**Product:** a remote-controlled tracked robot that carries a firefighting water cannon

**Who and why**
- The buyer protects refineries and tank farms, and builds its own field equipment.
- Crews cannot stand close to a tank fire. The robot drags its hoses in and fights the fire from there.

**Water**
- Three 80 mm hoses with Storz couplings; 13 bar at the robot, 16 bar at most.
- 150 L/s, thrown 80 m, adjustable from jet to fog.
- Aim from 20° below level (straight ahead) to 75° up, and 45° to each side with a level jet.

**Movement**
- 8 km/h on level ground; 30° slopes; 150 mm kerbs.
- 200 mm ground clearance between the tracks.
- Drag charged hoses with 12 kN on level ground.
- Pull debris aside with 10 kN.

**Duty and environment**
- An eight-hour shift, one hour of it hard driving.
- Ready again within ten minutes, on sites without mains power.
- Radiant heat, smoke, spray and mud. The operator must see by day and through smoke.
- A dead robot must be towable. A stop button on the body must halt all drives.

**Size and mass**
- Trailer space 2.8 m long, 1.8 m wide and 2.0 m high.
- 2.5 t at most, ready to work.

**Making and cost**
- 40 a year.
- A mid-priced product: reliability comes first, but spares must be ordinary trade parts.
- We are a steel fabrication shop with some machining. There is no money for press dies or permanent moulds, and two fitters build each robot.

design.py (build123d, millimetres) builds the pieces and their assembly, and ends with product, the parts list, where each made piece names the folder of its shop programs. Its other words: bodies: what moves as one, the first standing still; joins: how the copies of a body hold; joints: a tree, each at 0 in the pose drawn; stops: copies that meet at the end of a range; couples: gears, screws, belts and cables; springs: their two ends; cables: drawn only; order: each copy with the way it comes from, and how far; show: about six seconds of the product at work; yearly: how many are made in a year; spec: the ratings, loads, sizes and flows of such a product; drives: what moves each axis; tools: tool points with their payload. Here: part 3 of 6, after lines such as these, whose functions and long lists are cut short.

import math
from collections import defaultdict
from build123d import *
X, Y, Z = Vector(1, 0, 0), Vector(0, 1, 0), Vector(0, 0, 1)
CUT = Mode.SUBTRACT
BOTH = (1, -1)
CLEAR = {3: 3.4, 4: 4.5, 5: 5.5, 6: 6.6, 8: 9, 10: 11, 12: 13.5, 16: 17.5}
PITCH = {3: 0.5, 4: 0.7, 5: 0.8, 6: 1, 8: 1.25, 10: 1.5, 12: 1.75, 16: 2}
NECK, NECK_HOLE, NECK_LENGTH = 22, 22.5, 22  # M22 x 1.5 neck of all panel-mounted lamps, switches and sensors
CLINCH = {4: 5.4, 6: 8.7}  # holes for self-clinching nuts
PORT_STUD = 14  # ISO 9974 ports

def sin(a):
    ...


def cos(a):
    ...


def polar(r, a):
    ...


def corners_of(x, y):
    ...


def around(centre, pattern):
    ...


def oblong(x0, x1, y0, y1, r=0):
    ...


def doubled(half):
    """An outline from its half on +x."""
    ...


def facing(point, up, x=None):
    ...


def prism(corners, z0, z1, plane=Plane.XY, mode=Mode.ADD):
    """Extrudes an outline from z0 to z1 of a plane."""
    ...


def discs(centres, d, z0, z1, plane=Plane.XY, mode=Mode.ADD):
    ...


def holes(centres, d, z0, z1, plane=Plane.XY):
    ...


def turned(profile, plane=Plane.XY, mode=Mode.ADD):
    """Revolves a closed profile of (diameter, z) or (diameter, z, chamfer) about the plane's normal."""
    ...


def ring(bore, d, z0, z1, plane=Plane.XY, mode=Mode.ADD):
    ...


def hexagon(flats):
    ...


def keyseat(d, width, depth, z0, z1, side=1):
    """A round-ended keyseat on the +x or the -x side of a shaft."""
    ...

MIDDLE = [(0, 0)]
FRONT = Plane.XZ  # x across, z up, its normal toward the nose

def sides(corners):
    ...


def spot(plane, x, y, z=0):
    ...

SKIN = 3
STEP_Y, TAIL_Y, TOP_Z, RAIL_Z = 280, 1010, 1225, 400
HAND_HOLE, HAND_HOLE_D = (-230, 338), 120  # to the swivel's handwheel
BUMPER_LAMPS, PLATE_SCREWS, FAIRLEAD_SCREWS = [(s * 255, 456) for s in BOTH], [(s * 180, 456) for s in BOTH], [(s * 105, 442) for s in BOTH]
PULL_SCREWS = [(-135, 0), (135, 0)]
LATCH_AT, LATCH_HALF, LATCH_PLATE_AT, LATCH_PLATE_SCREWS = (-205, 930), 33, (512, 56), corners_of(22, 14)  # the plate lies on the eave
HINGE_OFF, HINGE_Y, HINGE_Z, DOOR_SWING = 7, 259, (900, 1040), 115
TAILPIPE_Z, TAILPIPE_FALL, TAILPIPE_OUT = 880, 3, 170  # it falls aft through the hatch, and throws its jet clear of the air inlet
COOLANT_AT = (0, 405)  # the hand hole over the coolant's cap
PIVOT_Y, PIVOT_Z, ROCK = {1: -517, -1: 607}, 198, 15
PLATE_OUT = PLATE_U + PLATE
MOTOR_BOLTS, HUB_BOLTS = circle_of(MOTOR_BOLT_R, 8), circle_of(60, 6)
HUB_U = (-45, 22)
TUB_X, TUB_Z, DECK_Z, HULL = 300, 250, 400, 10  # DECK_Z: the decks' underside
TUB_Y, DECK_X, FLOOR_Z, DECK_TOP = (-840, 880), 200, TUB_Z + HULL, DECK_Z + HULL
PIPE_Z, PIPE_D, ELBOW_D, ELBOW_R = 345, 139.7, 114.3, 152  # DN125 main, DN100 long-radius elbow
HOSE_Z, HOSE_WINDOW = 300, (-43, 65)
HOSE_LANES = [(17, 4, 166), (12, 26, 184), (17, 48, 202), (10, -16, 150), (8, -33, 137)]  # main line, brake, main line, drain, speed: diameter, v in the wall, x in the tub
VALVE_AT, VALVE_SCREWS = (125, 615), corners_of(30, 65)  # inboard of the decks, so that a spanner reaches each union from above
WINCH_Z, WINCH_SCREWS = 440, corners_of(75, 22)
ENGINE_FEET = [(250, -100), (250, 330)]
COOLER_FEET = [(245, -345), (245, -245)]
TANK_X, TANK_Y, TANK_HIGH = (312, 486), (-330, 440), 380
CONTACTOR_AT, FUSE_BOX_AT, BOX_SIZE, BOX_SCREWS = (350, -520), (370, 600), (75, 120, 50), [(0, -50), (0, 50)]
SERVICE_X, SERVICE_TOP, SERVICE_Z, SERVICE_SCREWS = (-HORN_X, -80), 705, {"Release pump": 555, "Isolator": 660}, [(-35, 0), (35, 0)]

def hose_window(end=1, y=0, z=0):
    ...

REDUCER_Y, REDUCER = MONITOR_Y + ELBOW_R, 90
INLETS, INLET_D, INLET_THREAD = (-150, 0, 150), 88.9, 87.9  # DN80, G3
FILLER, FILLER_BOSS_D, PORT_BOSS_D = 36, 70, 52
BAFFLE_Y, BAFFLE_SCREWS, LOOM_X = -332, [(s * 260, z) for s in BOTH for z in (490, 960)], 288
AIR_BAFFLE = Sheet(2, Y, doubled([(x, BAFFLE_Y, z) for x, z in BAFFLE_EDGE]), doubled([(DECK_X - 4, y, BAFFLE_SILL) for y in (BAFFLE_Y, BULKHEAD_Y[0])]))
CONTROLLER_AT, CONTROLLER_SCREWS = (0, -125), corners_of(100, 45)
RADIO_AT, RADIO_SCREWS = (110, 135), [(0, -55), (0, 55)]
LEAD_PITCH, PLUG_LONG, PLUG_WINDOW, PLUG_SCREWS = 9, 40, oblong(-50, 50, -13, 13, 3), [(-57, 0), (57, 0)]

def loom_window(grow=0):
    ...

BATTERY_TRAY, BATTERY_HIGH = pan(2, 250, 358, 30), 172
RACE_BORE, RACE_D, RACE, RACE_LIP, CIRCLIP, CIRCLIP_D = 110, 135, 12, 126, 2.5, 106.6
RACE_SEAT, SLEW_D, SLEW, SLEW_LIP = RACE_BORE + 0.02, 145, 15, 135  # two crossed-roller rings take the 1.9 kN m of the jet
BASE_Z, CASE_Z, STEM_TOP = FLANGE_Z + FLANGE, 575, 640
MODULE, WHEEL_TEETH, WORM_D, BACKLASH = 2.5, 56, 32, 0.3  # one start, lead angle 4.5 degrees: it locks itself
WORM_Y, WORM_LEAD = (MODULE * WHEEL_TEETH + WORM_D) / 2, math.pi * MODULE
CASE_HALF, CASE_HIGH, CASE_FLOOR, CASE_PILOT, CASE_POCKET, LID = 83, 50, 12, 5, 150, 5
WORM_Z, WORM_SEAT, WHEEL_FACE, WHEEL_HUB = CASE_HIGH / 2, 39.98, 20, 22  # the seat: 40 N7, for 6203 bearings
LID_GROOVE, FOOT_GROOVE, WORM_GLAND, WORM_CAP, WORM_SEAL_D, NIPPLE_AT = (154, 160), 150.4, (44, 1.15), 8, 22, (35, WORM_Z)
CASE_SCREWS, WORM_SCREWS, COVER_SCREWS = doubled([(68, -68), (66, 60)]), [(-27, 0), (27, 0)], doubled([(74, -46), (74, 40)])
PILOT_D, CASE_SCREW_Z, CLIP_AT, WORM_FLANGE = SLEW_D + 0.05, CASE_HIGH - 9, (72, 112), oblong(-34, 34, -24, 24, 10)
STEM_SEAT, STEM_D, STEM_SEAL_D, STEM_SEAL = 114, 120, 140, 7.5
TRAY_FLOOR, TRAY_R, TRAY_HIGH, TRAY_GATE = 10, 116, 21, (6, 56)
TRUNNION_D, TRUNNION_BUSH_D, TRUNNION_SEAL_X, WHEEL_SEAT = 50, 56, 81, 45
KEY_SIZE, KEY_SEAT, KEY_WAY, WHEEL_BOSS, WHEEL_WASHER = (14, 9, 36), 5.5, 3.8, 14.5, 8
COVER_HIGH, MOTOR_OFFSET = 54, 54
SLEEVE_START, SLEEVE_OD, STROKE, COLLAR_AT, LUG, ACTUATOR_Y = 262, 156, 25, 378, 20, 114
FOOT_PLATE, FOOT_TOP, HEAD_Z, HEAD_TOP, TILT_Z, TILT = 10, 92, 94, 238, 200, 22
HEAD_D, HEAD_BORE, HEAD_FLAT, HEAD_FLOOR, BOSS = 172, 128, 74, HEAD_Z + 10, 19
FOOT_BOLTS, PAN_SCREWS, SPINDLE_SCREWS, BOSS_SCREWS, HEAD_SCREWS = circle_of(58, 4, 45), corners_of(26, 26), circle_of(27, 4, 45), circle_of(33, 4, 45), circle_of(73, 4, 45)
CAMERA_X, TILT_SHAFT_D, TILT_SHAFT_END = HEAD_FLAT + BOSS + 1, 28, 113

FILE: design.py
# ---------------------------------------------------------------- bought parts

HEX_HEAD = {6: (10, 4), 8: (13, 5.3), 10: (16, 6.4), 12: (18, 7.5), 16: (24, 10)}
CAP_HEAD = {3: 5.5, 4: 7, 5: 8.5, 6: 10, 8: 13, 10: 16, 12: 18, 16: 24}
BUTTON_HEAD = {4: 7.6, 6: 10.5, 8: 14, 10: 17.5}
SUNK_HEAD = {8: 17.9}
NUT_HIGH = {8: 6.8, 12: 10.8}
SCREW_STANDARDS = {"Hex bolt": "ISO4017", "Cap screw": "ISO4762", "Button screw": "ISO7380", "Countersunk screw": "ISO10642", "Set screw": "ISO4026", "Threaded rod": "ROD"}
BEARINGS = {"Wheel bearing": (25, 52, 15), "Worm bearing": (17, 40, 12), "Camera bearing": (25, 47, 12), "Swivel bearing": (RACE_BORE, RACE_D, RACE), "Slew bearing": (RACE_BORE, SLEW_D, SLEW)}


def screw_size(name):
    kind, _, size = name.rpartition(" M")
    return kind, *map(int, size.split("x"))


def make_screw(name):
    kind, d, length = screw_size(name)
    with BuildPart() as p:
        turned([(0, -length), (d, -length, min(0.6, 0.12 * d)), (d, 0), (0, 0)])
        if kind == "Hex bolt":
            prism(hexagon(HEX_HEAD[d][0]), 0, HEX_HEAD[d][1])
        elif kind == "Cap screw":
            turned([(0, 0), (CAP_HEAD[d], 0), (CAP_HEAD[d], d, d / 10), (0, d)])
            prism(hexagon(0.8 * d), 0.45 * d, d, mode=CUT)
        elif kind == "Button screw":
            head = BUTTON_HEAD[d]
            turned([(0, 0), (head, 0), (head, 0.08 * d), (0.9 * head, 0.22 * d), (0.68 * head, 0.42 * d), (0.44 * head, 0.55 * d), (0, 0.55 * d)])
            prism(hexagon(0.6 * d), 0.22 * d, d, mode=CUT)
        elif kind == "Countersunk screw":
            turned([(0, -SUNK_HEAD[d] / 2), (SUNK_HEAD[d], 0), (0, 0)])
            prism(hexagon(0.6 * d), -0.4 * d, 0, mode=CUT)
        elif kind == "Set screw":
            prism(hexagon(d / 2), -d / 2, 0, mode=CUT)
    return p.part


def make_nut(d, flats, high):
    with BuildPart() as p:
        prism(hexagon(flats), 0, high)
        holes(MIDDLE, d, 0, high)
    return p.part


def make_lock_nut(d):
    flats, high = HEX_HEAD[d][0], NUT_HIGH[d]
    with BuildPart() as p:
        add(make_nut(d, flats, high))
        turned([(d, high), (0.94 * flats, high), (0.8 * flats, high + 0.3 * d), (d, high + 0.3 * d)])
    return p.part


def make_clinch_nut(d, across, high):
    with BuildPart() as p:
        turned([(d, -0.9), (CLINCH[d], -0.9), (CLINCH[d], 0), (across, 0), (across, high), (d, high)])
    return p.part


def make_dome_nut():
    with BuildPart() as p:
        prism(hexagon(18), 0, 9.6)
        discs(MIDDLE, 17.1, 9.6, 24)
        fillet(p.edges().sort_by(Axis.Z)[-1], 8)
        holes(MIDDLE, 12, 0, 14.4)
    return p.part


def make_panel_nut():
    with BuildPart() as p:
        prism(hexagon(27), 0, 6)
        holes(MIDDLE, NECK, 0, 6)
    return p.part


def make_ring(bore, d, high):
    with BuildPart() as p:
        ring(bore, d, 0, high)
    return p.part


def make_dowel(d):
    with BuildPart() as p:
        turned([(0, 0), (d, 0, 0.5), (d, 30, 0.5), (0, 30)])
    return p.part


def make_grease_nipple():
    with BuildPart() as p:
        turned([(0, -5), (6, -5), (6, 3), (4.5, 5), (6.5, 7), (6.5, 8), (4, 10), (0, 10)])
        prism(hexagon(7), 0, 3)
    return p.part


def make_race(name, outer):
    bore, d, wide = BEARINGS[name]
    split = bore + 0.32 * (d - bore)
    return make_ring(split + 0.6, d, wide) if outer else make_ring(bore, split, wide)


def make_o_ring(bore, cord):
    with BuildPart() as p:
        Torus((bore + cord) / 2, cord / 2)
    return p.part


def make_shaft_seal(shaft, seat, wide):
    with BuildPart() as p:
        turned([(shaft + 2, 0), (seat + 0.06, 0, 0.3), (seat + 0.06, wide, 0.3), (shaft + 2, wide), (shaft - 0.04, 0.6 * wide), (shaft - 0.04, 0.4 * wide)])
    return p.part


def make_circlip(groove, d, thick):
    with BuildPart() as p:
        ring(groove, d, 0, thick)
        prism(oblong(0, d, -2, 2), 0, thick, mode=CUT)
    return p.part


def make_key(wide, high, length):
    with BuildPart() as p:
        prism(oblong(-wide / 2, wide / 2, -length / 2, length / 2, wide / 2), 0, high, Plane.YZ)
    return p.part


MOTOR_PORTS, PORT_FACE, MOTOR_SHAFT, MOTOR_KEY = [(y, -135) for y in (-44, 0, 44)], 90, PLATE_OUT + HUB_U[1] - 0.5, 72
FITTING_KNEE, FITTING_LEG, FITTING_TURN = 32, 50, 40  # the legs point toward the pivot, turned that far inboard
CONE_THREAD, CONE_Z = 20, (11, 20)  # ISO 8434-1, 12S
UNIONS = {"Pilot union": (10, 1, 14, 15, 50), "Motor union": (18, 1.5, 24, 25, 70), "Pump union": (22, 1.5, 30, 32, 85)}  # stud, its pitch, flats, ferrule, length
UNION_STUD = 12


def make_track_motor():
    with BuildPart() as p:
        turned([(0, 20), (65.4, 20), (65.4, 30), (130, 30, 1), (130, 0), (200, 0), (200, -50, 2), (188, -50), (188, -70, 5), (0, -70)])
        prism(oblong(-75, 75, -75, 75, 35), -195, -70)
        turned([(0, -195), (172, -195, 3), (172, -230, 5), (22, -230), (22, -226), (0, -226)])
        prism(hexagon(14), -231, -226)
        prism(oblong(-64, 64, -165, -105, 8), 55, PORT_FACE, Plane.YZ)
        holes(MOTOR_PORTS, 18, PORT_FACE - 16, PORT_FACE, Plane.YZ)
        holes(MOTOR_BOLTS, 12, -24, 0)
    return p.part


def make_motor_shaft():
    with BuildPart() as p:
        turned([(0, 20.2), (65, 20.2), (65, PLATE_OUT + HUB_U[0]), (49.96, PLATE_OUT + HUB_U[0]), (49.96, MOTOR_SHAFT, 1), (16, MOTOR_SHAFT), (16, MOTOR_SHAFT - 36), (0, MOTOR_SHAFT - 36)])
        keyseat(50, 14, 5.5, MOTOR_KEY - 31.5, MOTOR_KEY + 31.5)
    return p.part


def make_port_adapter():
    with BuildPart() as p:
        turned([(8, -UNION_STUD), (18, -UNION_STUD, 1), (18, CONE_Z[0]), (CONE_THREAD, CONE_Z[0]), (CONE_THREAD, CONE_Z[1], 1), (8, CONE_Z[1])])
        prism(hexagon(24), 0, 9)
        holes(MIDDLE, 8, 0, 9)
    return p.part


def make_hose_fitting():
    """Only its swivel nut turns onto the adapter; its origin is the port's face."""
    with BuildPart() as p:
        prism(hexagon(24), CONE_Z[0], CONE_Z[1] + 6)
        holes(MIDDLE, CONE_THREAD, *CONE_Z)
        discs(MIDDLE, 14, CONE_Z[1], FITTING_KNEE)
        with Locations((0, 0, FITTING_KNEE)):
            Sphere(7.5)
        turned([(0, 0), (13, 0), (13, 16), (25, 16, 2), (25, FITTING_LEG, 1), (0, FITTING_LEG)], facing((0, 0, FITTING_KNEE), (1, 0, 1)))
    return p.part


def make_union(name):
    """A straight port adapter and the swivel end of its hose, mated."""
    thread_d, _, flats, ferrule, length = UNIONS[name]
    with BuildPart() as p:
        turned([(0, -UNION_STUD), (thread_d, -UNION_STUD, 1), (thread_d, length / 2), (ferrule, length / 2, 1), (ferrule, length, 1), (0, length)])
        prism(hexagon(flats), 0, 8)
        prism(hexagon(flats), 10, length / 2 - 4)
    return p.part


CRANK, MOUNT_HIGH, BELL_Y, ROCKER_TOP, BELL_PAD = Vector(0, 115, 640), 40, 365, 360, 205  # the engine and all that it carries
ENGINE_SOLE = DECK_TOP + MOUNT_HIGH - CRANK.Z
PUMP_SCREWS, PUMP_LONG, SPLINE_D, SPLINE = [(-73, 0), (73, 0)], 185, 22.2, 41  # SAE B, pilot 101.6; the shaft has 13 splines
CLEANER_Y, CLEANER_SCREWS, SILENCER_Y, SILENCER_SCREWS = 75, [(0, -85), (0, 85)], 325, [(-70, 0), (70, 0)]
TURBO, TURBO_INLET = Vector(190, 170, 230), 300  # the middle of its outlet; the height of its inlet
# The fan pushes: cool air enters by the rear hatch, passes cabinet and batteries first, and leaves through the cooler and the louvre.
# Its blades clear the shroud by 15, core and guard by 20; they move 3 mm per g, and 7 with the mounts on their snubbers.
FAN_Z, FAN_Y, FAN_DEEP, FAN_BLADE = 115, 334, 24, [(30, 30, 40), (195, 84, 14)]  # a blade's root and tip: radius, chord, pitch angle
MOUNT_SCREWS, COOLANT_Y, COOLANT_SCREWS = [(0, -58), (0, 58)], 205, [(-45, 0), (45, 0)]
ROCKER_SCREWS = around((0, CLEANER_Y), CLEANER_SCREWS) + around((0, COOLANT_Y), COOLANT_SCREWS)
AFT = facing((0, 0, 0), Y, X)  # along the crankshaft; its y points down


def make_engine():
    with BuildPart() as blade:
        for r, chord, pitch in FAN_BLADE:
            with BuildSketch(Plane.YZ.offset(r)):
                Rectangle(chord, 3, rotation=pitch)
        loft()
    with BuildPart() as p:
        prism(oblong(-140, 140, -270, 270, 25), -80, 220)  # crankcase
        prism(oblong(-112, 112, -235, 200, 30), -205, -80)  # sump
        prism(oblong(-110, 110, -260, 260, 15), 220, 300)  # head
        prism(oblong(-80, 80, -245, 245, 35), 300, ROCKER_TOP)
        turned([(0, 270), (400, 270), (400, 330), (300, BELL_Y), (101.6, BELL_Y), (101.6, BELL_Y - 10), (0, BELL_Y - 10)], AFT)  # flywheel housing
        prism(oblong(-95, 95, 290, 355, 8), 130, BELL_PAD)
        for s in BOTH:
            for x, y in ENGINE_FEET:
                prism([(s * u, z) for u, z in [(120, -40), (150, -40), (195, ENGINE_SOLE + 12), (x + 32, ENGINE_SOLE + 12), (x + 32, ENGINE_SOLE), (175, ENGINE_SOLE)]], CRANK.Y - y - 30, CRANK.Y - y + 30, FRONT)
                holes([(s * x, y - CRANK.Y)], CLEAR[12], ENGINE_SOLE, ENGINE_SOLE + 12)
        discs(MIDDLE, 140, 270, 300, FRONT)  # pulley
        discs([(0, FAN_Z)], 80, 270, FAN_Y + FAN_DEEP, FRONT)  # fan
        with Locations(facing((0, -FAN_Y - FAN_DEEP / 2, FAN_Z), -Y, X)), PolarLocations(0, 7):
            add(blade.part)
        discs([(-195, 120)], 130, 110, 255, FRONT)  # alternator
        discs([(-175, 40)], 90, -272, -70, FRONT)  # starter
        discs([(125, 255)], 76, -TURBO.Y, 210, FRONT)  # exhaust manifold, lagged
        discs([(TURBO.X, TURBO.Z)], 125, -TURBO.Y, -40, FRONT)  # turbocharger
        discs([(TURBO.X, TURBO.Z)], 150, -TURBO.Y, -108, FRONT)  # its turbine's blanket
        discs([(TURBO.X, CLEANER_Y)], 56, TURBO.Z, TURBO_INLET)
        discs([(-125, 260)], 60, -200, 200, FRONT)  # intake manifold
        prism(oblong(-230, -130, -180, -130, 10), 190, 210)
        discs([(-205, -155)], 90, 210, 320)  # oil filter, upright behind the right door
        prism(oblong(-205, -140, -80, 40, 10), 110, 205)  # injection pump
        holes(PUMP_SCREWS, 12, BELL_Y - 24, BELL_Y, AFT)
        holes(MIDDLE, SPLINE_D + 0.1, BELL_Y - SPLINE - 3, BELL_Y, AFT)
        holes(ROCKER_SCREWS, 8, ROCKER_TOP - 18, ROCKER_TOP)
        holes(around((0, SILENCER_Y), SILENCER_SCREWS), 8, BELL_PAD - 18, BELL_PAD)
    return p.part


def make_engine_mount():
    """Its steel cup holds the core captive, and snubs it after 2 mm in any direction."""
    with BuildPart() as p:
        prism(doubled([(14, -74, 12), (42, 0, 60), (14, 74, 12)]), 0, 5)
        turned([(0, 5), (76, 5), (72, MOUNT_HIGH - 8, 4), (50, MOUNT_HIGH - 8), (50, MOUNT_HIGH - 4), (60, MOUNT_HIGH - 4), (60, MOUNT_HIGH), (12, MOUNT_HIGH), (12, MOUNT_HIGH + 27, 1), (0, MOUNT_HIGH + 27)])
        holes(MOUNT_SCREWS, CLEAR[10], 0, 5)
    return p.part


def make_coolant_tank():
    """The circuit's highest point. Its cap stands under the plug in the roof, and its level shows through the doors."""
    middle = COOLANT_AT[1] - CRANK.Y - COOLANT_Y
    with BuildPart() as p:
        prism(oblong(-110, 110, middle - 55, middle + 55, 25), 30, 160)
        fillet(p.edges().group_by(Axis.Z)[-1] + p.edges().group_by(Axis.Z)[0], 10)
        turned([(0, 160), (44, 160), (44, 172), (62, 172), (62, 192, 4), (0, 192)], facing((0, middle, 0), Z))
        prism(oblong(-60, 60, -14, 30, 6), 0, 5)
        prism([(16, 5), (30, 5), (middle + 30, 30), (middle, 50), (16, 50)], -30, 30, Plane.YZ)
        holes(COOLANT_SCREWS, CLEAR[8], 0, 5)
    return p.part

def make_pump():
    with BuildPart() as p:
        discs(MIDDLE, 101.5, -9, 0)
        discs(MIDDLE, SPLINE_D, -SPLINE, 0)
        for z0, z1 in ((0, 14), (PUMP_LONG - 24, PUMP_LONG)):
            prism(doubled([(35, -62, 15), (88, -18, 10), (88, 18, 10), (35, 62, 15)]), z0, z1)
        prism(oblong(-60, 60, -85, 85, 22), 14, PUMP_LONG - 24)
        discs([(-95, 85)], 42, -85, 85, Plane.YZ)  # proportional coils
        holes(MIDDLE, 101.6, PUMP_LONG - 10, PUMP_LONG)
        holes(MIDDLE, SPLINE_D + 0.1, PUMP_LONG - SPLINE - 3, PUMP_LONG)
        holes(PUMP_SCREWS, CLEAR[12], 0, 14)
        holes(PUMP_SCREWS, 12, PUMP_LONG - 24, PUMP_LONG)
    return p.part


def make_air_cleaner():
    with BuildPart() as p:
        prism(oblong(-40, 40, -100, 100, 8), 0, 5)
        prism(oblong(-40, 40, -35, 35), 5, 30)
        turned([(0, -165), (130, -165, 10), (130, 130, 10), (0, 130)], facing((0, 0, 74), X))
        with BuildSketch(facing((130, 0, 74), X)) as duct:
            Circle(28)
        revolve(duct.sketch, Axis((130, 0, 14), Y), 90)
        discs([(TURBO.X, 0)], 56, TURBO_INLET - ROCKER_TOP, 14)
        turned([(0, 0), (56, 0), (56, 80), (96, 80, 3), (96, 110, 10), (0, 110)], facing((-115, 0, 74), -Y))  # inlet, on the engine's cool side
        holes(CLEANER_SCREWS, CLEAR[8], 0, 5)
    return p.part


def make_silencer():
    """Body, inlet and tailpipe are lagged as far as the hatch."""
    y, z = 120, 105
    outlet = facing(Vector(0, TAIL_Y - SILENCER_Y, TAILPIPE_Z - BELL_PAD) - CRANK, (0, cos(TAILPIPE_FALL), -sin(TAILPIPE_FALL)), X)
    with BuildPart() as p:
        ring(52, 56, -30, TAILPIPE_OUT, outlet)
        prism([(-30, TAILPIPE_OUT + 1), (30, TAILPIPE_OUT - 25), (30, TAILPIPE_OUT + 1)], -30, 30, facing(outlet.origin, X, outlet.y_dir), CUT)  # its mouth looks down
        discs(MIDDLE, 76, y - outlet.origin.Y, -30, outlet)
        turned([(0, -245), (180, -245, 8), (180, 245, 8), (0, 245)], facing((0, y, z), X))
        discs([(TURBO.X, TURBO.Z + 35 - BELL_PAD)], 76, -y, SILENCER_Y - TURBO.Y, FRONT)
        prism(oblong(-90, 90, y - 20, y + 20), 5, 30)
        prism(oblong(-90, 90, -18, y + 30, 8), 0, 5)
        holes(SILENCER_SCREWS, CLEAR[8], 0, 5)
    return p.part


COOLER_Y = (COOLER_FEET[0][1] + COOLER_FEET[1][1]) / 2
SHROUD, SHROUD_BORE, GUARD_TABS = facing((0, COOLER_Y + 56, CRANK.Z + FAN_Z), Y, X), 430, [polar(234, s * 60) for s in BOTH]
COOLER_SHROUD, COOLER_BOSSES = facing(SHROUD.origin - Vector(0, COOLER_Y, DECK_TOP), Y, X), around((0, -DECK_TOP), BAFFLE_SCREWS)


def make_cooler():
    with BuildPart() as p:
        prism(oblong(-270, 270, 40, 590, 12), -32, 32, FRONT)
        for z in range(100, 530, 24):
            prism(oblong(-250, 250, z, z + 12), 24, 32, FRONT, CUT)
        prism(oblong(-265, 265, -230, 265, 12), -24, 0, COOLER_SHROUD)
        holes(MIDDLE, SHROUD_BORE, -24, 0, COOLER_SHROUD)
        ring(SHROUD_BORE, SHROUD_BORE + 6, 0, 24, COOLER_SHROUD)
        holes(doubled(GUARD_TABS), 6, -12, 0, COOLER_SHROUD)
        discs(COOLER_BOSSES, 16, 32, COOLER_Y - BAFFLE_Y, FRONT)
        holes(COOLER_BOSSES, 6, 25, COOLER_Y - BAFFLE_Y, FRONT)
        for s in BOTH:
            prism(oblong(s * 220, s * 270, -68, 68, 6), 0, 6)
            prism(oblong(s * 225, s * 255, -25, 25), 6, 40)
            holes([(s * x, y - COOLER_Y) for x, y in COOLER_FEET], CLEAR[10], 0, 6)
    return p.part


def make_fan_guard():
    """One half."""
    r, back = SHROUD_BORE / 2 + 4, 40
    with BuildPart() as p:
        turned([(2 * r, 0), (2 * r + 3, 0), (2 * r + 3, back + 1.5), (100, back + 1.5), (100, back), (2 * r, back)])
        with BuildSketch(Plane.XY.offset(back)):
            for gap in range(212, 60, -12):
                Circle(gap)
                Circle(gap - 9, mode=CUT)
            with PolarLocations(r / 2, 8):
                Rectangle(r, 10, mode=CUT)
        extrude(amount=1.5, mode=CUT)
        prism(oblong(-2 * r, 1, -2 * r, 2 * r), 0, 2 * back, mode=CUT)
        discs(GUARD_TABS, 29, 0, 2)
        holes(GUARD_TABS, CLEAR[6], 0, 2)
    return p.part


VALVE_SIZE, VALVE_COILS, VALVE_UPPER_Z = (45, 85, 110), [(-22, 63), (22, 63)], 334
VALVE_BLOCKS = {1: "Valve block", -1: "Right valve block"}
VALVE_END_X, VALVE_END_Z = (110, 156, 152, 131, 106), 296  # the front motor's ports, in the order of its hoses
VALVE_TOP_PORTS = {"forward": ("Pump union", 20, -43), "reverse": ("Pump union", 20, 7), "pilot": ("Pilot union", -22, -68), "drain": ("Pilot union", -22, -18), "release": ("Pilot union", -22, 24)}


def valve_ports(side):
    """Each port's union and plane, in the product."""
    (x, y), (wide, long, high), ports = VALVE_AT, VALVE_SIZE, {}
    for k, ((d, v, _), end_x) in enumerate(zip(HOSE_LANES, VALVE_END_X)):
        union, main = ("Motor union", True) if d == HOSE_LANES[0][0] else ("Pilot union", False)
        ports[1, k] = union, facing((side * end_x, y - long, VALVE_END_Z if main else VALVE_UPPER_Z), -Y, Z)
        ports[-1, k] = union, facing((side * (x + wide), PIVOT_Y[-1] - v, VALVE_UPPER_Z if k % 2 else HOSE_Z), side * X, Z)
    return {**ports, **{name: (union, facing((side * (x + u), y + v, FLOOR_Z + high), Z, X)) for name, (union, u, v) in VALVE_TOP_PORTS.items()}}


def own_ports(side):
    return [(UNIONS[union], facing(at.origin - Vector(side * VALVE_AT[0], VALVE_AT[1], FLOOR_Z), at.z_dir, at.x_dir)) for union, at in valve_ports(side).values()]


def make_valve_block(side):
    x, y, z = VALVE_SIZE
    with BuildPart() as p:
        prism(oblong(-x, x, -y, y, 4), 0, z)
        discs(VALVE_COILS, 36, z, z + 24)  # brake and speed coils
        prism(around((0, 60), hexagon(41)), -y - 18, -y, FRONT)  # flow divider
        holes(VALVE_SCREWS, 10, 0, 20)
        for (d, *_), port in own_ports(side):
            holes(MIDDLE, d, -PORT_STUD, 0, port)
    return p.part


def service_case(deep):
    prism(oblong(-44, 44, -12, 12, 8), 0, 4)
    prism(oblong(-26, 26, -40, 40, 6), 0, deep)
    holes(SERVICE_SCREWS, CLEAR[6], 0, 4)


ISOLATOR_STUDS, ISOLATOR_HIGH = [(0, 20), (0, -20)], 75


def make_isolator():
    with BuildPart() as p:
        service_case(50)
        discs(ISOLATOR_STUDS, 26, 50, ISOLATOR_HIGH)  # M10 studs under insulating caps
    return p.part


def make_release_pump():
    with BuildPart() as p:
        service_case(50)
        turned([(0, 50), (24, 50), (24, 60), (12, 60), (12, 85), (38, 85, 2), (38, 100, 4), (0, 100)], facing((0, 16, 0), Z))  # plunger
        discs([(0, -22)], 24, 50, 72)  # its valve, which charge pressure resets
    return p.part


BATTERY_POLES, POLE_TOP, FUSE_HIGH = [(-95, 55), (95, 55)], 190, 28


def make_battery():
    with BuildPart() as p:
        prism(oblong(-121, 121, -87.5, 87.5, 6), 0, BATTERY_HIGH)
        discs(BATTERY_POLES, 18, BATTERY_HIGH, POLE_TOP)
    return p.part


def make_battery_fuse():
    with BuildPart() as p:
        ring(18, 28, -16, 0)
        prism(oblong(-19, 19, -15, 15, 4), 0, FUSE_HIGH)
    return p.part


def electric_box(w, h, high, screws):
    with BuildPart() as p:
        prism(oblong(-w / 2, w / 2, -h / 2, h / 2, 8), 0, high)
        chamfer(p.edges().group_by(Axis.Z)[-1], 3)
        holes(screws, 6, 0, 12)
    return p.part


WINCH_Y, HOOK_AT = -920, (0, -1026, 412)


def make_winch():
    feet = TUB_Y[0] - HULL - WINCH_Y
    with BuildPart() as p:
        for s, d, end in ((1, 96, 240), (-1, 104, 190)):
            prism([(-55, -55, 54), (feet, -38), (feet, 38), (-55, 55, 40)], s * 60, s * 90, Plane.YZ)
            discs(MIDDLE, d, s * 90, s * end, Plane.YZ)
        discs([(60, -25), (60, 25)], 12, -60, 60, Plane.YZ)
        holes(MIDDLE, 30.2, -75, 75, Plane.YZ)
        holes(WINCH_SCREWS, 10, -feet, 20 - feet, FRONT)
    return p.part


def make_winch_drum():
    with BuildPart() as p:
        half = [(0, 74.8), (30, 74.8), (30, 59.5), (104, 59.5), (104, 54), (88, 54)]
        turned([*half, *[(d, -z) for d, z in reversed(half)]], Plane.YZ)
    return p.part


def make_fairlead():
    with BuildPart() as p:
        prism(oblong(-122, 122, -46, 46, 15), 0, 15)
        prism(oblong(-65, 65, -14, 14, 14), 0, 15, mode=CUT)
        fillet([e for f in p.faces().filter_by(Axis.Z) for w in f.inner_wires() for e in w.edges()], 6)
        holes([(x, 0) for x, _ in FAIRLEAD_SCREWS], 8, 0, 15)
    return p.part


def make_hook():
    with BuildPart() as p:
        with Locations(facing((0, 0, -64), -Y, X)):
            Torus(24, 9)
        prism([(2, -60), (40, -52), (40, -22)], -12, 12, FRONT, CUT)
        with Locations(facing((0, 0, -14), X)):
            Torus(10, 4.5)
        discs(MIDDLE, 14, -40, -23)
        discs(MIDDLE, 5, 0, 36, facing((2, 0, -29), (21, 0, -29)))  # safety catch
    return p.part


def neck():
    discs(MIDDLE, NECK, -NECK_LENGTH, 0)


def seam(x, y, r, plane):
    """The joint line round a housing of that half width, half height and corner radius."""
    with BuildSketch(plane) as line:
        Rectangle(2 * x + 2, 2 * y + 2)
        RectangleRounded(2 * x - 2, 2 * y - 2, r - 1, mode=CUT)
    extrude(line.sketch, amount=1.2, mode=CUT)


def panel_part(*profile):
    """A round lamp, switch or sensor on the common threaded neck."""
    with BuildPart() as p:
        turned([(0, -NECK_LENGTH), (NECK, -NECK_LENGTH), (NECK, 0), *profile, (0, profile[-1][1])])
    return p.part


def make_cable_gland(bore):
    with BuildPart() as p:
        turned([(bore, -NECK_LENGTH), (NECK, -NECK_LENGTH), (NECK, 0), (28, 0), (28, 10, 3), (bore, 10)])
    return p.part


def make_head_lamp():
    with BuildPart() as p:
        prism([(-52, 0), (58, 0), (58, 42, 6), (-52, 14, 6)], -24, 24, Plane.YZ)
        neck()
    return p.part


def make_beacon():
    with BuildPart() as p:
        prism(oblong(-34, 34, -100, 100, 30), 0, 36)
        fillet(p.edges().group_by(Axis.Z)[-1], 22)
        neck()
    return p.part


def make_marker_lamp():
    with BuildPart() as p:
        prism(oblong(-50, 50, -14, 14, 13), 0, 10)
        fillet(p.edges().group_by(Axis.Z)[-1], 5)
        neck()
    return p.part


def make_ranger():
    with BuildPart() as p:
        prism(oblong(-62, 62, -85, 85, 25), 62, 152)
        fillet(p.edges().group_by(Axis.Z)[-1] + p.edges().group_by(Axis.Z)[0], 9)
        seam(62, 45, 9, facing((0, -52, 107), -Y, X))  # front cap
        prism(oblong(-34, 34, 80, 134, 8), 83, 85, FRONT, CUT)  # window
        turned([(0, 0), (56, 0), (56, 8), (32, 14), (32, 62), (0, 62)])
        discs([(36, 58)], 24, 34, 62)  # capped service socket
        neck()
    return p.part


CAM_Z = -NECK_LENGTH - 4  # the back of the cam, from the door's face


def make_latch():
    with BuildPart() as p:
        prism(oblong(-LATCH_HALF, LATCH_HALF, -18, 102, 8), 0, 3)
        discs(doubled([(26, -8), (26, 70)]), 7, 3, 5)  # rivets
        for s in BOTH:
            prism([(-8, 3), (96, 3), (92, 16, 4), (26, 26, 8), (-8, 14, 4)], s * 12, s * 20, Plane.YZ)
        discs([(59, 12)], 12, -24, 24, Plane.YZ)
        neck()
        holes(MIDDLE, 14.1, -NECK_LENGTH, 3)
    return p.part


def make_latch_spindle():
    with BuildPart() as p:
        discs(MIDDLE, 14, CAM_Z + 3, 3)
        prism(corners_of(4, 4), CAM_Z + 0.2, 13)
        holes(MIDDLE, 6, CAM_Z, CAM_Z + 13)
    return p.part


def make_latch_cam():
    grip = -2 * SKIN
    with BuildPart() as p:
        prism([(-10, CAM_Z), (22, CAM_Z, 4), (22, grip - 3, 1), (45, grip - 3), (45, grip), (19, grip, 4), (19, CAM_Z + 3, 1), (-10, CAM_Z + 3)], -9, 9, Plane.YZ)
        for s in BOTH:  # lead-ins
            prism([(s * 3, grip), (s * 10, grip), (s * 10, grip - 2)], -46, -24, FRONT, CUT)
        prism(corners_of(4.05, 4.05), CAM_Z, CAM_Z + 3, mode=CUT)
    return p.part


def make_hinge_pin():
    with BuildPart() as p:
        turned([(0, -40), (12, -40, 2), (12, 0), (6.9, 0), (6.9, 30, 1), (0, 30)])
        prism(oblong(0, HINGE_OFF, -3, 3), -37, -1)
    return p.part


def make_hinge_socket():
    with BuildPart() as p:
        prism(oblong(0, 15, SKIN - HINGE_OFF, HINGE_OFF - SKIN), 1, 37)
        turned([(0, 0), (12, 0), (12, 40, 2), (0, 40)])
        holes(MIDDLE, 7, 0, 31)
    return p.part


def make_hose_grommet():
    with BuildPart() as p:
        prism(hose_window(), -HULL / 2 - 3, HULL / 2 + 3)
        for d, v, _ in HOSE_LANES:
            holes([(v, 0)], d, -HULL, HULL)
    return p.part


def make_edge_trim():
    with BuildPart() as p:
        prism(loom_window(), 0, AIR_BAFFLE.t)
        prism(loom_window(4), AIR_BAFFLE.t, AIR_BAFFLE.t + 2)
        prism(loom_window(-2), 0, AIR_BAFFLE.t + 2, mode=CUT)
    return p.part


def make_flush_pull():
    with BuildPart() as p:
        prism(oblong(-144, 144, -27, 27, 8), 0, 2)
        prism(oblong(-124, 124, -19, 19, 6), -20, 0)
        prism(oblong(-122, 122, -17, 17, 4), -18, 2, mode=CUT)
        holes(PULL_SCREWS, CLEAR[4], 0, 2)
    return p.part


def make_pipe_elbow():
    with BuildPart() as p:
        with BuildSketch():
            Circle(ELBOW_D / 2)
            Circle(ELBOW_D / 2 - 4, mode=CUT)
        revolve(axis=Axis((0, ELBOW_R, 0), X), revolution_arc=90)
    return p.part


def make_pipe_reducer():
    with BuildPart() as p:
        outside = [(ELBOW_D, 0), (ELBOW_D, 15), (PIPE_D, REDUCER - 15), (PIPE_D, REDUCER)]
        turned([*outside, *[(d - 8, z) for d, z in reversed(outside)]])
    return p.part


def make_hose_coupling():
    with BuildPart() as p:
        turned([(INLET_THREAD, 0), (104, 0), (112, 10), (112, 55), (126, 60), (126, 82, 2), (100, 82), (100, 74), (70, 74), (70, 24), (INLET_THREAD, 24)])
        for s in BOTH:  # Storz lugs
            prism(oblong(s * 51, s * 59, -14, 14), 82, 92)
    return p.part


SPRAY_OUTLETS, SPRAY_BODY, SPRAY_COIL, SPRAY_COIL_TOP = (-24, -8, 8, 24), 64, 28, 62


def make_spray_valve():
    with BuildPart() as p:
        discs(MIDDLE, NECK, -PORT_STUD, 0)
        prism(hexagon(32), 0, SPRAY_BODY - 12)
        prism(oblong(-16, 16, -34, 34, 3), SPRAY_BODY - 12, SPRAY_BODY + 12)
        discs([(0, SPRAY_COIL)], 34, 0, SPRAY_COIL_TOP, Plane.YZ)
    return p.part


def make_drain_plug():
    with BuildPart() as p:
        discs(MIDDLE, NECK, -PORT_STUD, 0)
        prism(hexagon(27), 0, 10)
    return p.part


def make_loom_plug():
    """Socket and hood, mated."""
    with BuildPart() as p:
        prism(oblong(-63, 63, -20, 20, 5), 0, PLUG_LONG)
        chamfer(p.edges().group_by(Axis.Z)[-1], 4)
        prism(oblong(-49.5, 49.5, -12.5, 12.5, 3), -14, 0)
        holes(PLUG_SCREWS, 4, 0, 10)
    return p.part


def make_drain_cock():
    with BuildPart() as p:
        discs(MIDDLE, NECK, -PORT_STUD, 0)
        prism(hexagon(27), 0, 42)
        discs([(0, 24)], 10, -24, 0, Plane.YZ)
        prism(oblong(-22, 22, 19, 29, 4), -30, -24, Plane.YZ)
    return p.part


def tank_fitting(thread, *profile):
    with BuildPart() as p:
        turned([(0, -PORT_STUD), (thread, -PORT_STUD), (thread, 0), *profile, (0, profile[-1][1])])
    return p.part


def dip_fitting(tube, thread, *profile):
    """A tank fitting whose tube reaches nearly to the floor."""
    with BuildPart() as p:
        add(tank_fitting(thread, *profile))
        discs(MIDDLE, tube, 30 - TANK_HIGH, -PORT_STUD)
    return p.part


WORM_HALF, WORM_END, WORM_TAIL, WORM_FLAT, GEARBOX = 22, 113, 11.96, WORM_CAP + 1, 32


def worm_wheel(bore, hub):
    """About z = 0, a gap on +y; the hub on +z. Throat and flanks wrap 65 degrees of the worm, and touch it along a line."""
    pitch_r, worm_r, half = MODULE * WHEEL_TEETH / 2, WORM_D / 2 + MODULE, WHEEL_FACE / 2

    def section(z):
        wrap = math.asin(z / worm_r)
        shift, flanks = worm_r * (1 - math.cos(wrap)), ([], [])
        for r in (pitch_r + shift + MODULE * k for k in (-1.25, 0, 1.2)):
            roll = math.acos(pitch_r * cos(20) / r)
            open_by = (WORM_LEAD / 4 + BACKLASH / 2 - (pitch_r + shift) * math.tan(math.radians(20))) / pitch_r + math.radians(20) + math.tan(roll) - roll
            for flank, s in zip(flanks, BOTH):
                flank.append(Vector(*polar(r, 90 + math.degrees(wrap / WHEEL_TEETH + s * open_by)), z))
        return Face(Wire([e for a, b in sides([flanks[0], flanks[1][::-1]]) for e in (Edge.make_three_point_arc(*a), Edge.make_line(a[2], b[0]))]))

    gap = loft([section(k * (half + 0.2) / 2) for k in range(-2, 3)], mode=Mode.PRIVATE)
    rim = 2 * pitch_r + 3 * MODULE
    turned([(bore, -half, 0.5), (rim, -half), (rim, half), (hub, half), (hub, WHEEL_HUB), (bore, WHEEL_HUB, 0.5)])
    Torus(WORM_Y, WORM_D / 2 - MODULE, mode=CUT)
    with PolarLocations(0, WHEEL_TEETH):
        add(gap, mode=CUT)


SWIVEL_HUB_D = 132


def make_swivel_wheel():
    with BuildPart() as p:
        worm_wheel(STEM_SEAT, SWIVEL_HUB_D)
        prism(oblong(0, STEM_SEAT / 2 + 3.3, -4, 4), -WHEEL_FACE, WHEEL_HUB, mode=CUT)  # DIN 6885 keyway
        holes([(0, WHEEL_HUB - 6)], 6, 0, 70, FRONT)
    return p.part


def make_elevation_wheel():
    with BuildPart() as p:
        worm_wheel(WHEEL_SEAT, 70)
        turned([(WHEEL_SEAT, -WHEEL_BOSS, 0.5), (70, -WHEEL_BOSS), (70, 0), (WHEEL_SEAT, 0)])
        prism(corners_of(WHEEL_SEAT / 2 + KEY_WAY, KEY_SIZE[0] / 2), -WHEEL_BOSS, WHEEL_HUB, mode=CUT)  # two DIN 6885 keyways
    return p.part


def make_elevation_key():
    """Along z from its round end."""
    wide, high, length = KEY_SIZE
    with BuildPart() as p:
        prism(doubled([(wide / 2, 0, wide / 2), (wide / 2, length)]), 0, high, Plane.YZ)
    return p.part


def make_worm():
    root, tip, flank = WORM_D / 2 - 1.25 * MODULE, WORM_D / 2 + MODULE + 0.5, math.tan(math.radians(20))
    half = [(0, WORM_END), (WORM_TAIL, WORM_END, 0.5), (WORM_TAIL, CASE_HALF), (17.01, CASE_HALF, 0.5), (17.01, CASE_HALF - 12), (23, CASE_HALF - 12), (23, WORM_HALF), (WORM_D + 2 * MODULE, WORM_HALF)]
    with BuildPart() as groove:
        with BuildSketch(FRONT):
            Polygon(*[(r, s * (WORM_LEAD / 4 + (r - WORM_D / 2) * flank)) for r, s in ((root, -1), (tip, -1), (tip, 1), (root, 1))], align=None)
        sweep(path=Edge.make_helix(WORM_LEAD, WORM_LEAD, WORM_D / 2), is_frenet=True)
    with BuildPart() as p:
        turned([*half, *[(d, -z, *c) for d, z, *c in reversed(half)]])
        for k in range(-4, 4):
            add(Pos(0, 0, k * WORM_LEAD) * groove.part, mode=CUT)
        for s in BOTH:  # flats for the gearmotor and the handwheel
            prism(oblong(5, 8, -8, 8), s * (CASE_HALF + WORM_FLAT), s * WORM_END, mode=CUT)
    return p.part


CORD_Z, NECK_CLIP_Z, NECK_CLIP_R, NECK_CLIP_ANGLE = CASE_Z + CASE_HIGH + TRAY_FLOOR + 3.2, STEM_TOP + 12, STEM_D / 2 + 9, 225


def make_cord_clip():
    """Its eye lies along x, beside its screw."""
    high = CORD_Z - CASE_Z - CASE_HIGH
    with BuildPart() as p:
        prism(oblong(-15, 6, -5, 5, 2), 0, 1.5)
        prism(doubled([(5, 0), (5, high + 5, 5)]), -15, -6, Plane.YZ)
        holes([(0, high)], 6, -15, -6, Plane.YZ)
        holes(MIDDLE, CLEAR[5], 0, 1.5)
    return p.part


def make_neck_clip():
    with BuildPart() as p:
        ring(STEM_D, STEM_D + 2, -4, 4)
        prism(oblong(STEM_D / 2 + 0.5, NECK_CLIP_R + 5, -4.5, 4.5, 3), -2, 2, FRONT)
        holes([(NECK_CLIP_R, 0)], 6.2, -2, 2, FRONT)
    return p.part


def make_hand_plug():
    with BuildPart() as p:
        turned([(0, 0), (HAND_HOLE_D - 6, 0), (HAND_HOLE_D - 6, -8), (HAND_HOLE_D + 0.1, -8, 1), (HAND_HOLE_D + 0.1, 0), (HAND_HOLE_D + 10, 0), (HAND_HOLE_D + 10, 2, 1), (0, 2)])
    return p.part


def gearmotor_face(high):
    holes(MIDDLE, 33, 0, 2)
    holes(MIDDLE, 20.2, 0, GEARBOX - 0.8)
    holes(WORM_SCREWS, CLEAR[5], 0, high)


def make_swivel_gearmotor():
    with BuildPart() as p:
        prism(WORM_FLANGE, 0, 6)
        turned([(0, 6), (44, 6), (44, 62), (42, 62), (42, 135), (36, 135), (36, 155, 2), (0, 155)])
        gearmotor_face(6)
    return p.part


def make_elevation_gearmotor():
    with BuildPart() as p:
        prism(doubled([(35, -24, 8), (35, MOTOR_OFFSET + 26, 26)]), 0, GEARBOX)
        discs([(0, MOTOR_OFFSET)], 44, -120, 0)
        gearmotor_face(GEARBOX)
    return p.part


def flatted_hub(bore, flat, d, z0, z1):
    with BuildPart() as p:
        ring(bore, d, z0, z1)
        prism(oblong(flat, bore / 2 + 1, -bore / 3, bore / 3), z0, z1)
    return p.part


def make_nozzle_actuator():
    with BuildPart() as p:
        prism(oblong(-34, 34, -27, 27, 24), SLEEVE_START, SLEEVE_START + 62)
        turned([(0, SLEEVE_START + 62), (50, SLEEVE_START + 62), (46, COLLAR_AT - 6, 4), (0, COLLAR_AT - 6)])
        holes(MIDDLE, 18.2, SLEEVE_START + 50, COLLAR_AT)
        holes(MIDDLE, 8, SLEEVE_START, SLEEVE_START + 14)
    return p.part


def make_actuator_rod():
    with BuildPart() as p:
        discs(MIDDLE, 18, SLEEVE_START + 52, COLLAR_AT)
        holes(MIDDLE, 8, COLLAR_AT - 14, COLLAR_AT)
    return p.part


SLIP_SCREWS, PAN_BOX = [(-23, 0), (23, 0)], 37


def make_pan_gearmotor():
    with BuildPart() as p:
        prism(oblong(-33, 33, -33, 33, 5), -PAN_BOX, 0)
        prism(oblong(-17, 17, 33, 66, 2), -PAN_BOX + 1, -2)
        holes(MIDDLE, 32.2, -PAN_BOX, 0)
        holes(PAN_SCREWS, CLEAR[5], -PAN_BOX, 0)
        holes(SLIP_SCREWS, 4, -PAN_BOX, 10 - PAN_BOX)
    return p.part


def make_slip_ring():
    with BuildPart() as p:
        turned([(12, 0), (56, 0), (56, 3), (22, 3), (22, 26), (0, 26), (0, 20), (12, 20)])
        holes(SLIP_SCREWS, CLEAR[4], 0, 3)
    return p.part


def make_slip_ring_rotor():
    with BuildPart() as p:
        discs(MIDDLE, 11.85, -12, 19.8)
    return p.part


def make_tilt_gearmotor():
    with BuildPart() as p:
        prism(doubled([(12, HEAD_FLOOR + 30), (12, HEAD_FLOOR), (28, HEAD_FLOOR), (28, TILT_Z + 30, 20)]), -25, 25, Plane.YZ)
        holes([(0, TILT_Z)], 42.2, -25, 25, Plane.YZ)
        holes(SPINDLE_SCREWS, 5, HEAD_FLOOR, HEAD_FLOOR + 12)
    return p.part


def make_tilt_output():
    with BuildPart() as p:
        ring(TILT_SHAFT_D + 0.04, 42, -25, 25)
        prism(oblong(0, 17.3, -4, 4), -25, 25, mode=CUT)
    return p.part


CAMERA_WIDE, CAMERA_HALF = 100, 112


def make_camera(side):
    """It looks along -y; the socket for the tilt shaft is on its inner side."""
    half = CAMERA_WIDE / 2
    with BuildPart() as p:
        prism(oblong(-half, half, -52, 52, 12), -CAMERA_HALF, CAMERA_HALF + 22, FRONT)
        prism(oblong(4 - half, half - 4, -48, 48, 9), CAMERA_HALF, CAMERA_HALF + 22, FRONT, CUT)
        prism([(-CAMERA_HALF - 3, -53), (-CAMERA_HALF - 23, 53), (-CAMERA_HALF - 23, -53)], -half, half, Plane.YZ, CUT)  # sun shield
        ring(60, 72, CAMERA_HALF, CAMERA_HALF + 2, FRONT)  # window ring
        holes(MIDDLE, 62.2, CAMERA_HALF - 4, CAMERA_HALF + 2, FRONT)
        discs(corners_of(37, 39), 7, CAMERA_HALF, CAMERA_HALF + 2, FRONT)  # the front plate's screws
        discs([(-60, 22), (70, 22)], 7, side * half, side * (half + 1.5), Plane.YZ)  # the sun shield's screws
        for y in (CAMERA_HALF - 12, 12 - CAMERA_HALF):
            seam(half, 52, 12, FRONT.offset(y))
        holes(MIDDLE, 25, -side * half, side * (20 - half), Plane.YZ)
        holes([(side * (10 - half), 0)], 6, -52, 0)
    return p.part


def make_camera_window():
    with BuildPart() as p:
        discs(MIDDLE, 62, 0, 4)
    return p.part


def thread(d, start, end, pitch=None, male=False):
    return {"male": male, "d": d, "pitch": pitch or PITCH[d], "from": list(start), "to": list(end)}


def tapped(centres, d, z0, z1, plane=Plane.XY, pitch=None):
    return [thread(d, spot(plane, *c, z0), spot(plane, *c, z1), pitch) for c in centres]


def stud(d, z0, z1, pitch=None):
    return [thread(d, (0, 0, z0), (0, 0, z1), pitch, male=True)]


def unit(name, grams, finish, threads=None, **more):
    return {"bought": name, "grams": grams, "finish": finish, **({"threads": threads} if threads else {}), **more}


RED, BLACK, WHITE, YELLOW, STEEL = "#d8202c paint", "#141416 paint", "#f2f0f0 paint", "#e09a18 paint", "stainless steel"
BLACK_ANODISED = "blackened steel"
ON_NECK, IN_PORT = stud(NECK, 0, -NECK_LENGTH, 1.5), stud(NECK, 0, -PORT_STUD, 1.5)  # each comes with its sealing ring
TRACK_MOTOR = "hydraulic wheel motor 160 cm3, 28 MPa, two speeds, with spring brake"
VALVE_BLOCK = "hydraulic travel block: 50:50 flow divider-combiner, anti-shock, speed, brake and piloted tow bypass cartridges, 24 V"
WINCH = "winch with DC motor 24 V 1.1 kW, 13 kN, geared 162:1, with load brake"
SWIVEL_MOTOR = "geared DC motor 24 V 80 W, in line, 93 rpm, 8 Nm, with multi-turn encoder, IP67"
ELEVATION_MOTOR = "geared DC motor 24 V 80 W, offset, 93 rpm, 8 Nm, with multi-turn encoder, IP67"
PAN_MOTOR = "worm stepper gearmotor 24 V 15 W, 8 Nm, hollow shaft 20, with encoder"
TILT_MOTOR = "worm stepper gearmotor 24 V 15 W, 8 Nm, hollow shaft 28, with encoder"
LATCH, SLEW_NAME = "quarter-turn latch M22 with pull and detents, for an 8 mm square key", "sealed crossed-roller bearing 110x145x15"
SLIP_RING, RACE_NAME = "capsule slip ring 18 x 2 A", "sealed stainless crossed-roller bearing 110x135x12"
BOUGHT = {
    "Rubber track": unit("rubber track 250x72x31, steel cords and cores", 46000, "black rubber", material="rubber NR"),
    "Track motor": unit(TRACK_MOTOR, 36000, YELLOW, tapped(MOTOR_BOLTS, 12, 0, -24) + tapped(MOTOR_PORTS, 18, PORT_FACE, PORT_FACE - 16, Plane.YZ, 1.5), material="cast iron"),
    "Motor shaft": unit(TRACK_MOTOR, 1400, "steel", tapped(MIDDLE, 16, MOTOR_SHAFT, MOTOR_SHAFT - 36), material="alloy steel 42CrMo4"),
    "Port adapter": unit("straight hydraulic adapter ISO 8434-1 12S, M18x1.5", 70, "chrome", stud(18, 0, -UNION_STUD, 1.5) + stud(CONE_THREAD, *CONE_Z, 1.5)),
    "Hose fitting": unit("hydraulic hose end 45 degrees with swivel nut M20x1.5", 120, "chrome", tapped(MIDDLE, CONE_THREAD, *CONE_Z, pitch=1.5)),
    "Pivot seal": unit("pin dust seal 60x70x4, purging", 14, "black rubber", material="rubber NBR"),
    "Guide bush": unit("PTFE-lined bronze bush ISO 3547 35x39x20", 36, "bronze", material="phosphor bronze"),
    "Rod wiper": unit("rod wiper seal 35x45x5", 8, "black rubber", material="rubber NBR"),
    "Bump buffer": unit("rubber buffer ring 35x52x12", 16, "black rubber", material="rubber NBR"),
    "Rebound pad": unit("rubber washer 35x52x4", 5, "black rubber", material="rubber NBR"),
    "Rod washer": unit("heavy washer DIN 7349 M16", 48, STEEL, material="stainless steel 304"),
    "Grease nipple": unit("grease nipple DIN 71412 A M6", 3, STEEL, stud(6, 0, -5), material="stainless steel 304"),
    "Engine": unit("turbodiesel engine 2.8 l, 46 kW at 2400 rpm, with pusher fan, starter, alternator, lagged turbocharger and SAE B pump drive", 285000, "dark grey paint",
                   tapped(PUMP_SCREWS, 12, BELL_Y, BELL_Y - 24, AFT) + tapped(ROCKER_SCREWS, 8, ROCKER_TOP, ROCKER_TOP - 18) + tapped(around((0, SILENCER_Y), SILENCER_SCREWS), 8, BELL_PAD, BELL_PAD - 18), material="cast iron"),
    "Engine mount": unit("flanged captive anti-vibration mount M12, 1200 N/mm each way, with snubbers", 600, "zinc steel", stud(12, MOUNT_HIGH, MOUNT_HIGH + 27)),
    "Coolant tank": unit("coolant expansion tank 3 l with 1 bar pressure cap and bracket", 1100, "white plastic"),
    "Pump": unit("closed-loop piston pump 28 cm3, SAE B through-drive, with charge pump, pilot filter and 24 V control", 27000, BLACK, tapped(PUMP_SCREWS, 12, PUMP_LONG, PUMP_LONG - 24), material="cast iron"),
    "Air cleaner": unit("dry air cleaner 5 inch with inlet cap and bracket", 2500, "black plastic"),
    "Silencer": unit("spark-arresting silencer 150x460 with tailpipe, in 15 mm lagging", 12000, STEEL, material="stainless steel 304"),
    "Cooler": unit("radiator and oil cooler 540x550 with shroud", 30000, BLACK, tapped(doubled(GUARD_TABS), 6, 0, -12, COOLER_SHROUD) + tapped(COOLER_BOSSES, 6, COOLER_Y - BAFFLE_Y, 25, FRONT), material="aluminium 3003-H14"),
    "Fan guard": unit("half of a split fan guard 440", 600, "zinc steel", material="mild steel S235"),
    **{name: unit(f"{VALVE_BLOCK}, ported to the {'left' if s > 0 else 'right'}", 12000, "zinc steel",
                  tapped(VALVE_SCREWS, 10, 0, 20) + [tapped(MIDDLE, d, 0, -PORT_STUD, port, pitch)[0] for (d, pitch, *_), port in own_ports(s)]) for s, name in VALVE_BLOCKS.items()},
    **{name: unit(f"straight hydraulic adapter M{d}x{pitch} with swivel-nut hose end", grams, "chrome", stud(d, 0, -UNION_STUD, pitch)) for (name, (d, pitch, *_)), grams in zip(UNIONS.items(), (45, 170, 300))},
    "Release pump": unit("brake release hand pump 3 MPa with self-resetting valve", 1100, "zinc steel"),
    "Suction filter": unit("tank-top suction filter with 32 mm pick-up tube M36x1.5", 1700, "white paint", stud(FILLER, 0, -PORT_STUD, 1.5)),
    "Tank sender": unit("level and temperature sender 350 long, M22x1.5", 260, STEEL, IN_PORT),
    "Drain plug": unit("magnetic drain plug M22x1.5", 80, "zinc steel", IN_PORT),
    "Return filter": unit("tank-top return filter with 18 mm dip tube M22x1.5", 1000, "white paint", IN_PORT),
    "Filler cap": unit("vented filler cap M36x1.5", 150, "zinc steel", stud(FILLER, 0, -PORT_STUD, 1.5)),
    "Battery": unit("lead-acid starter battery 12 V 60 Ah, L2", 17500, "black plastic"),
    "Battery fuse": unit("battery terminal clamp with 250 A fuse and insulating cap", 160, "red plastic"),
    "Controller": unit("vehicle controller 24 V 10 W, CAN, valve outputs, three 10 A motor bridges and two stepper drivers", 1300, "aluminium", tapped(CONTROLLER_SCREWS, 6, 0, 12)),
    "Radio": unit("control and video radio 24 V 15 W", 450, "aluminium", tapped(RADIO_SCREWS, 6, 0, 12)),
    "Winch contactor": unit("sealed reversing contactor 24 V 150 A", 700, "black plastic", tapped(BOX_SCREWS, 6, 0, 12)),
    "Fuse box": unit("sealed fuse box with minus stud and bolt-down fuses 100 A and 30 A", 400, "black plastic", tapped(BOX_SCREWS, 6, 0, 12)),
    "Loom plug": unit("modular bulkhead connector IP67 with coding pins and cord grips", 280, "dark grey plastic", tapped(PLUG_SCREWS, 4, 0, 10)),
    "Supply plug": unit("two-pole bulkhead connector IP67 40 A with cord grip, M22", 60, "black plastic", ON_NECK),
    "Breather": unit("breather drain IP66, M22", 20, "black plastic", ON_NECK),
    "Dowel": {"bought": "ISO2338 8x30", "finish": STEEL},
    "Yoke dowel": {"bought": "ISO2338 10x30", "finish": STEEL},
    "Standoff": {"bought": "STANDOFF M3x8"},
    "Winch": unit(WINCH, 10500, BLACK, tapped(WINCH_SCREWS, 10, WINCH_Y - TUB_Y[0] + HULL, WINCH_Y - TUB_Y[0] + HULL + 20, FRONT)),
    "Winch drum": unit(WINCH, 3500, "steel"),
    "Fairlead": unit("hawse fairlead 245x92", 1800, "blackened steel", tapped([(x, 0) for x, _ in FAIRLEAD_SCREWS], 8, 15, 0)),
    "Hook": unit("eye hook with safety catch, 2 t", 450, "chrome"),
    "Bumper lamp": unit("LED lamp 24 V 5 W, M22", 90, "white plastic", ON_NECK),
    "Driving camera": unit("driving camera 24 V 2 W, M22", 90, "dark grey plastic", ON_NECK),
    "Head lamp": unit("LED work lamp 24 V 20 W, M22", 320, "chrome", ON_NECK),
    "Tail lamp": unit("LED lamp 24 V 10 W, M22", 160, "white plastic", ON_NECK),
    "Marker lamp": unit("LED marker lamp 24 V 2 W, M22", 60, "white plastic", ON_NECK),
    "Beacon": unit("LED warning lamp 24 V 12 W, M22", 450, "chrome", ON_NECK),
    "Ranger": unit("infrared ranging and temperature sensor 24 V 6 W, M22", 1600, BLACK, ON_NECK),
    "Weather sensor": unit("gas and weather sensor 24 V 3 W, M22", 600, BLACK, ON_NECK),
    "Antenna": unit("glass-fibre whip antenna 570, M22", 260, "black plastic", ON_NECK),
    "Stop button": unit("emergency stop button 22 mm, two positive-opening contacts, 24 V 6 A", 70, "red plastic", ON_NECK),
    "Key switch": unit("key switch 22 mm, 24 V 6 A", 80, "chrome", ON_NECK),
    "Isolator": unit("remote battery isolator 24 V 250 A, latching, IP67, with two M10 studs and a fused control socket", 650, "black plastic"),
    "Battery switch": unit("lockable rotary switch 22 mm, 24 V 6 A, with plugged lead", 110, "chrome", ON_NECK),
    "Spray head": unit("water curtain spray head M22", 110, "brass", ON_NECK, material="brass C360"),
    "Spray nozzle": unit("full-cone spray nozzle 120 degrees, 25 L/min, M22", 70, BLACK, ON_NECK, material="brass C360"),
    "Oil drain": unit("capped oil drain valve M22", 110, "brass", ON_NECK, material="brass C360"),
    "Cable gland": unit("cable gland M22x1.5", 25, "black plastic", ON_NECK),
    "Earth gland": unit("cable gland M22x1.5 for 10 mm", 25, "black plastic", ON_NECK),
    "Hose gland": unit("cable gland M22x1.5 for 12 mm", 25, "black plastic", ON_NECK),
    "Panel nut": unit("lock nut M22x1.5", 12, STEEL, tapped(MIDDLE, NECK, 0, 6, pitch=1.5)),
    "Door latch": unit(LATCH, 260, "blackened steel", ON_NECK),
    "Latch spindle": unit(LATCH, 35, "blackened steel", tapped(MIDDLE, 6, CAM_Z + 0.2, CAM_Z + 13)),
    "Latch cam": unit("cranked cam 45 for a quarter-turn latch", 28, "zinc steel", material="mild steel S235"),
    "Hinge pin": unit("weld-on hinge 80x12", 45, BLACK, material="mild steel S235"),
    "Hinge socket": unit("weld-on hinge 80x12", 45, BLACK, material="mild steel S235"),
    "Edge trim": unit("rubber edge trim for 2 mm sheet, 190 long", 5, "black rubber", material="rubber NBR"),
    "Hose grommet": unit("split rubber grommet 108x32 for five hoses", 45, "black rubber", material="rubber NBR"),
    "Flush pull": unit("recessed handle 288x54", 240, BLACK),
    "Pipe elbow": unit("butt-weld elbow DN100, 90 degrees, long radius", 2650, STEEL, material="stainless steel 304"),
    "Pipe cone": unit("butt-weld concentric cone DN125 to DN100", 1100, STEEL, material="stainless steel 304"),
    "Hose coupling": unit("Storz coupling DN80 with check valve, G3", 1500, "aluminium", tapped(MIDDLE, INLET_THREAD, 0, 24, pitch=2.309), material="aluminium 6061-T6"),
    "Spray valve": unit("brass solenoid water valve 24 V 8 W with four outlets, M22x1.5", 720, "brass", IN_PORT, material="brass C360"),
    "Worm": unit("worm shaft, module 2.5, one start, case-hardened and ground", 690, "steel", material="alloy steel 42CrMo4"),
    "Swivel wheel": unit("throated worm wheel, module 2.5, 56 teeth, spun-cast CuSn12Ni, bore 114", 1350, "bronze", tapped([(0, WHEEL_HUB - 6)], 6, SWIVEL_HUB_D / 2, STEM_SEAT / 2, FRONT), material="phosphor bronze"),
    "Elevation wheel": unit("throated worm wheel, module 2.5, 56 teeth, spun-cast CuSn12Ni, bore 45", 2800, "bronze", material="phosphor bronze"),
    "Cord clip": unit("screw-down cord grip for 6 mm", 3, "black plastic", material="PA6"),
    "Neck clip": unit("band clamp 120 with cord grip for 6 mm", 30, "blackened steel", material="stainless steel 304"),

    "Hand plug": unit("silicone blanking plug 120", 40, "red rubber", material="silicone"),
    "Roof plug": unit("silicone blanking plug 120, black", 40, "black rubber", material="silicone"),
    "Drain cock": unit("brass drain cock M22x1.5, 25 bar", 170, "brass", IN_PORT, material="brass C360"),
    "Swivel gearmotor": unit(SWIVEL_MOTOR, 1100, BLACK),
    "Swivel output": unit(SWIVEL_MOTOR, 50, "steel"),
    "Elevation gearmotor": unit(ELEVATION_MOTOR, 1400, BLACK),
    "Elevation output": unit(ELEVATION_MOTOR, 50, "steel"),
    "Nozzle actuator": unit("linear actuator 24 V 20 W, 500 N, stroke 25", 650, BLACK, tapped(MIDDLE, 8, SLEEVE_START, SLEEVE_START + 14)),
    "Actuator rod": unit("linear actuator 24 V 20 W, 500 N, stroke 25", 90, "blackened steel", tapped(MIDDLE, 8, COLLAR_AT, COLLAR_AT - 14)),
    "Pan gearmotor": unit(PAN_MOTOR, 620, BLACK, tapped(SLIP_SCREWS, 4, -PAN_BOX, 10 - PAN_BOX)),
    "Pan output": unit(PAN_MOTOR, 130, "steel"),
    "Tilt gearmotor": unit(TILT_MOTOR, 750, BLACK, tapped(SPINDLE_SCREWS, 5, HEAD_FLOOR, HEAD_FLOOR + 12)),
    "Tilt output": unit(TILT_MOTOR, 250, "steel"),
    "Slip ring": unit(SLIP_RING, 35, "black plastic"),
    "Slip ring rotor": unit(SLIP_RING, 8, "black plastic"),
    "Daylight camera": unit("zoom camera in IP66 housing 24 V 8 W", 2300, WHITE, tapped([(10 - CAMERA_WIDE / 2, 0)], 6, -52, -12)),
    "Thermal camera": unit("thermal camera in IP66 housing 24 V 6 W", 2300, WHITE, tapped([(CAMERA_WIDE / 2 - 10, 0)], 6, -52, -12)),
    "Camera window": unit("coated camera window 62x4", 30, "black plastic", material="glass"),
    "Thermal window": unit("germanium window 62x4 for 8 to 14 um, hard carbon coated", 64, "black plastic", material="germanium"),
    **{f"{name} {part}": {"bought": f"BEARING {number}"} for name, number in (("Wheel bearing", 6205), ("Worm bearing", 6203), ("Camera bearing", 6005)) for part in ("inner", "outer")},
    "Swivel bearing inner": unit(RACE_NAME, 130, STEEL, material="stainless steel 420"),
    "Swivel bearing outer": unit(RACE_NAME, 190, STEEL, material="stainless steel 420"),
    "Slew bearing inner": unit(SLEW_NAME, 300, "steel"),
    "Slew bearing outer": unit(SLEW_NAME, 530, "steel"),
    "Nozzle seal": {"bought": "ORING 107x3", "material": "rubber NBR"},
    "Swivel seal": {"bought": "ORING 105x3", "material": "rubber NBR"},
    "Sleeve seal": {"bought": "ORING 133x3", "material": "rubber NBR"},
    "Case seal": {"bought": "ORING 145x2", "material": "rubber NBR"},
    "Lid seal": {"bought": "ORING 155x2", "material": "rubber NBR"},
    "Cap seal": {"bought": "ORING 40x1.5", "material": "rubber NBR"},
    "Trunnion seal": {"bought": "ORING 46.5x2", "material": "rubber NBR"},
    "Head seal": {"bought": "ORING 128x2", "material": "rubber NBR"},
    "Boss seal": {"bought": "ORING 47x2", "material": "rubber NBR"},
    "Stem seal": unit("radial shaft seal 120x140x7.5, stainless spring", 55, "black rubber", material="rubber NBR"),
    "Worm seal": unit("radial shaft seal 12x22x7, stainless spring", 4, "black rubber", material="rubber NBR"),
    "Pan seal": unit("radial shaft seal 70x85x8, stainless spring", 24, "black rubber", material="rubber NBR"),
    "Tilt seal": unit("radial shaft seal 25x32x4, stainless spring", 3, "black rubber", material="rubber NBR"),
    "Large circlip": unit("circlip SW 110x2.5, zinc-flake coated", 30, "zinc steel", material="spring steel", flexible=True),
    "Small circlip": unit("circlip DIN 471 25x1.2", 2, "blackened steel", material="spring steel", flexible=True),
    "Motor key": unit("parallel key DIN 6885 A 14x9x63", 59, "steel", material="steel C45"),
    "Wheel key": unit("parallel key DIN 6885 A 8x7x25", 10, "steel", material="steel C45"),
    "Elevation key": unit("parallel key DIN 6885 AB 14x9x36", 34, "steel", material="steel C45"),
    "Nut M8": {"bought": "ISO4032 M8", "finish": STEEL},
    "Jam nut": {"bought": "ISO4035 M16", "finish": STEEL},
    **{f"Lock nut M{d}": {"bought": f"ISO7040 M{d}", "finish": STEEL} for d in NUT_HIGH},
    **{f"Clinch nut M{d}": {"bought": f"CLINCH M{d}"} for d in CLINCH},
    "Weld nut": unit("weld nut DIN 929 M8", 6, "steel", tapped(MIDDLE, 8, 0, 6.5), material="mild steel S235"),
    "Dome nut": {"bought": "DIN1587 M12", "finish": STEEL},
}

MADE = {
    "Nose deck": {"folder": "nose_deck", "material": "steel DC01", "finish": RED},
    "Left nose cheek": {"folder": "left_nose_cheek", "material": "steel DC01", "finish": RED},
    "Right nose cheek": {"folder": "right_nose_cheek", "material": "steel DC01", "finish": RED},
    "Left bumper side": {"folder": "left_bumper_side", "material": "steel DC01", "finish": RED},
    "Right bumper side": {"folder": "right_bumper_side", "material": "steel DC01", "finish": RED},
    "Notch cheek": {"folder": "notch_cheek", "material": "steel DC01", "finish": RED},
    "Hood rib": {"folder": "hood_rib", "material": "steel DC01", "finish": RED},
    "Hood cheek": {"folder": "hood_cheek", "material": "steel DC01", "finish": RED},
    "Louvre panel": {"folder": "louvre_panel", "material": "steel DC01", "finish": RED},
    "Louvre slat": {"folder": "louvre_slat", "material": "steel DC01", "finish": RED},
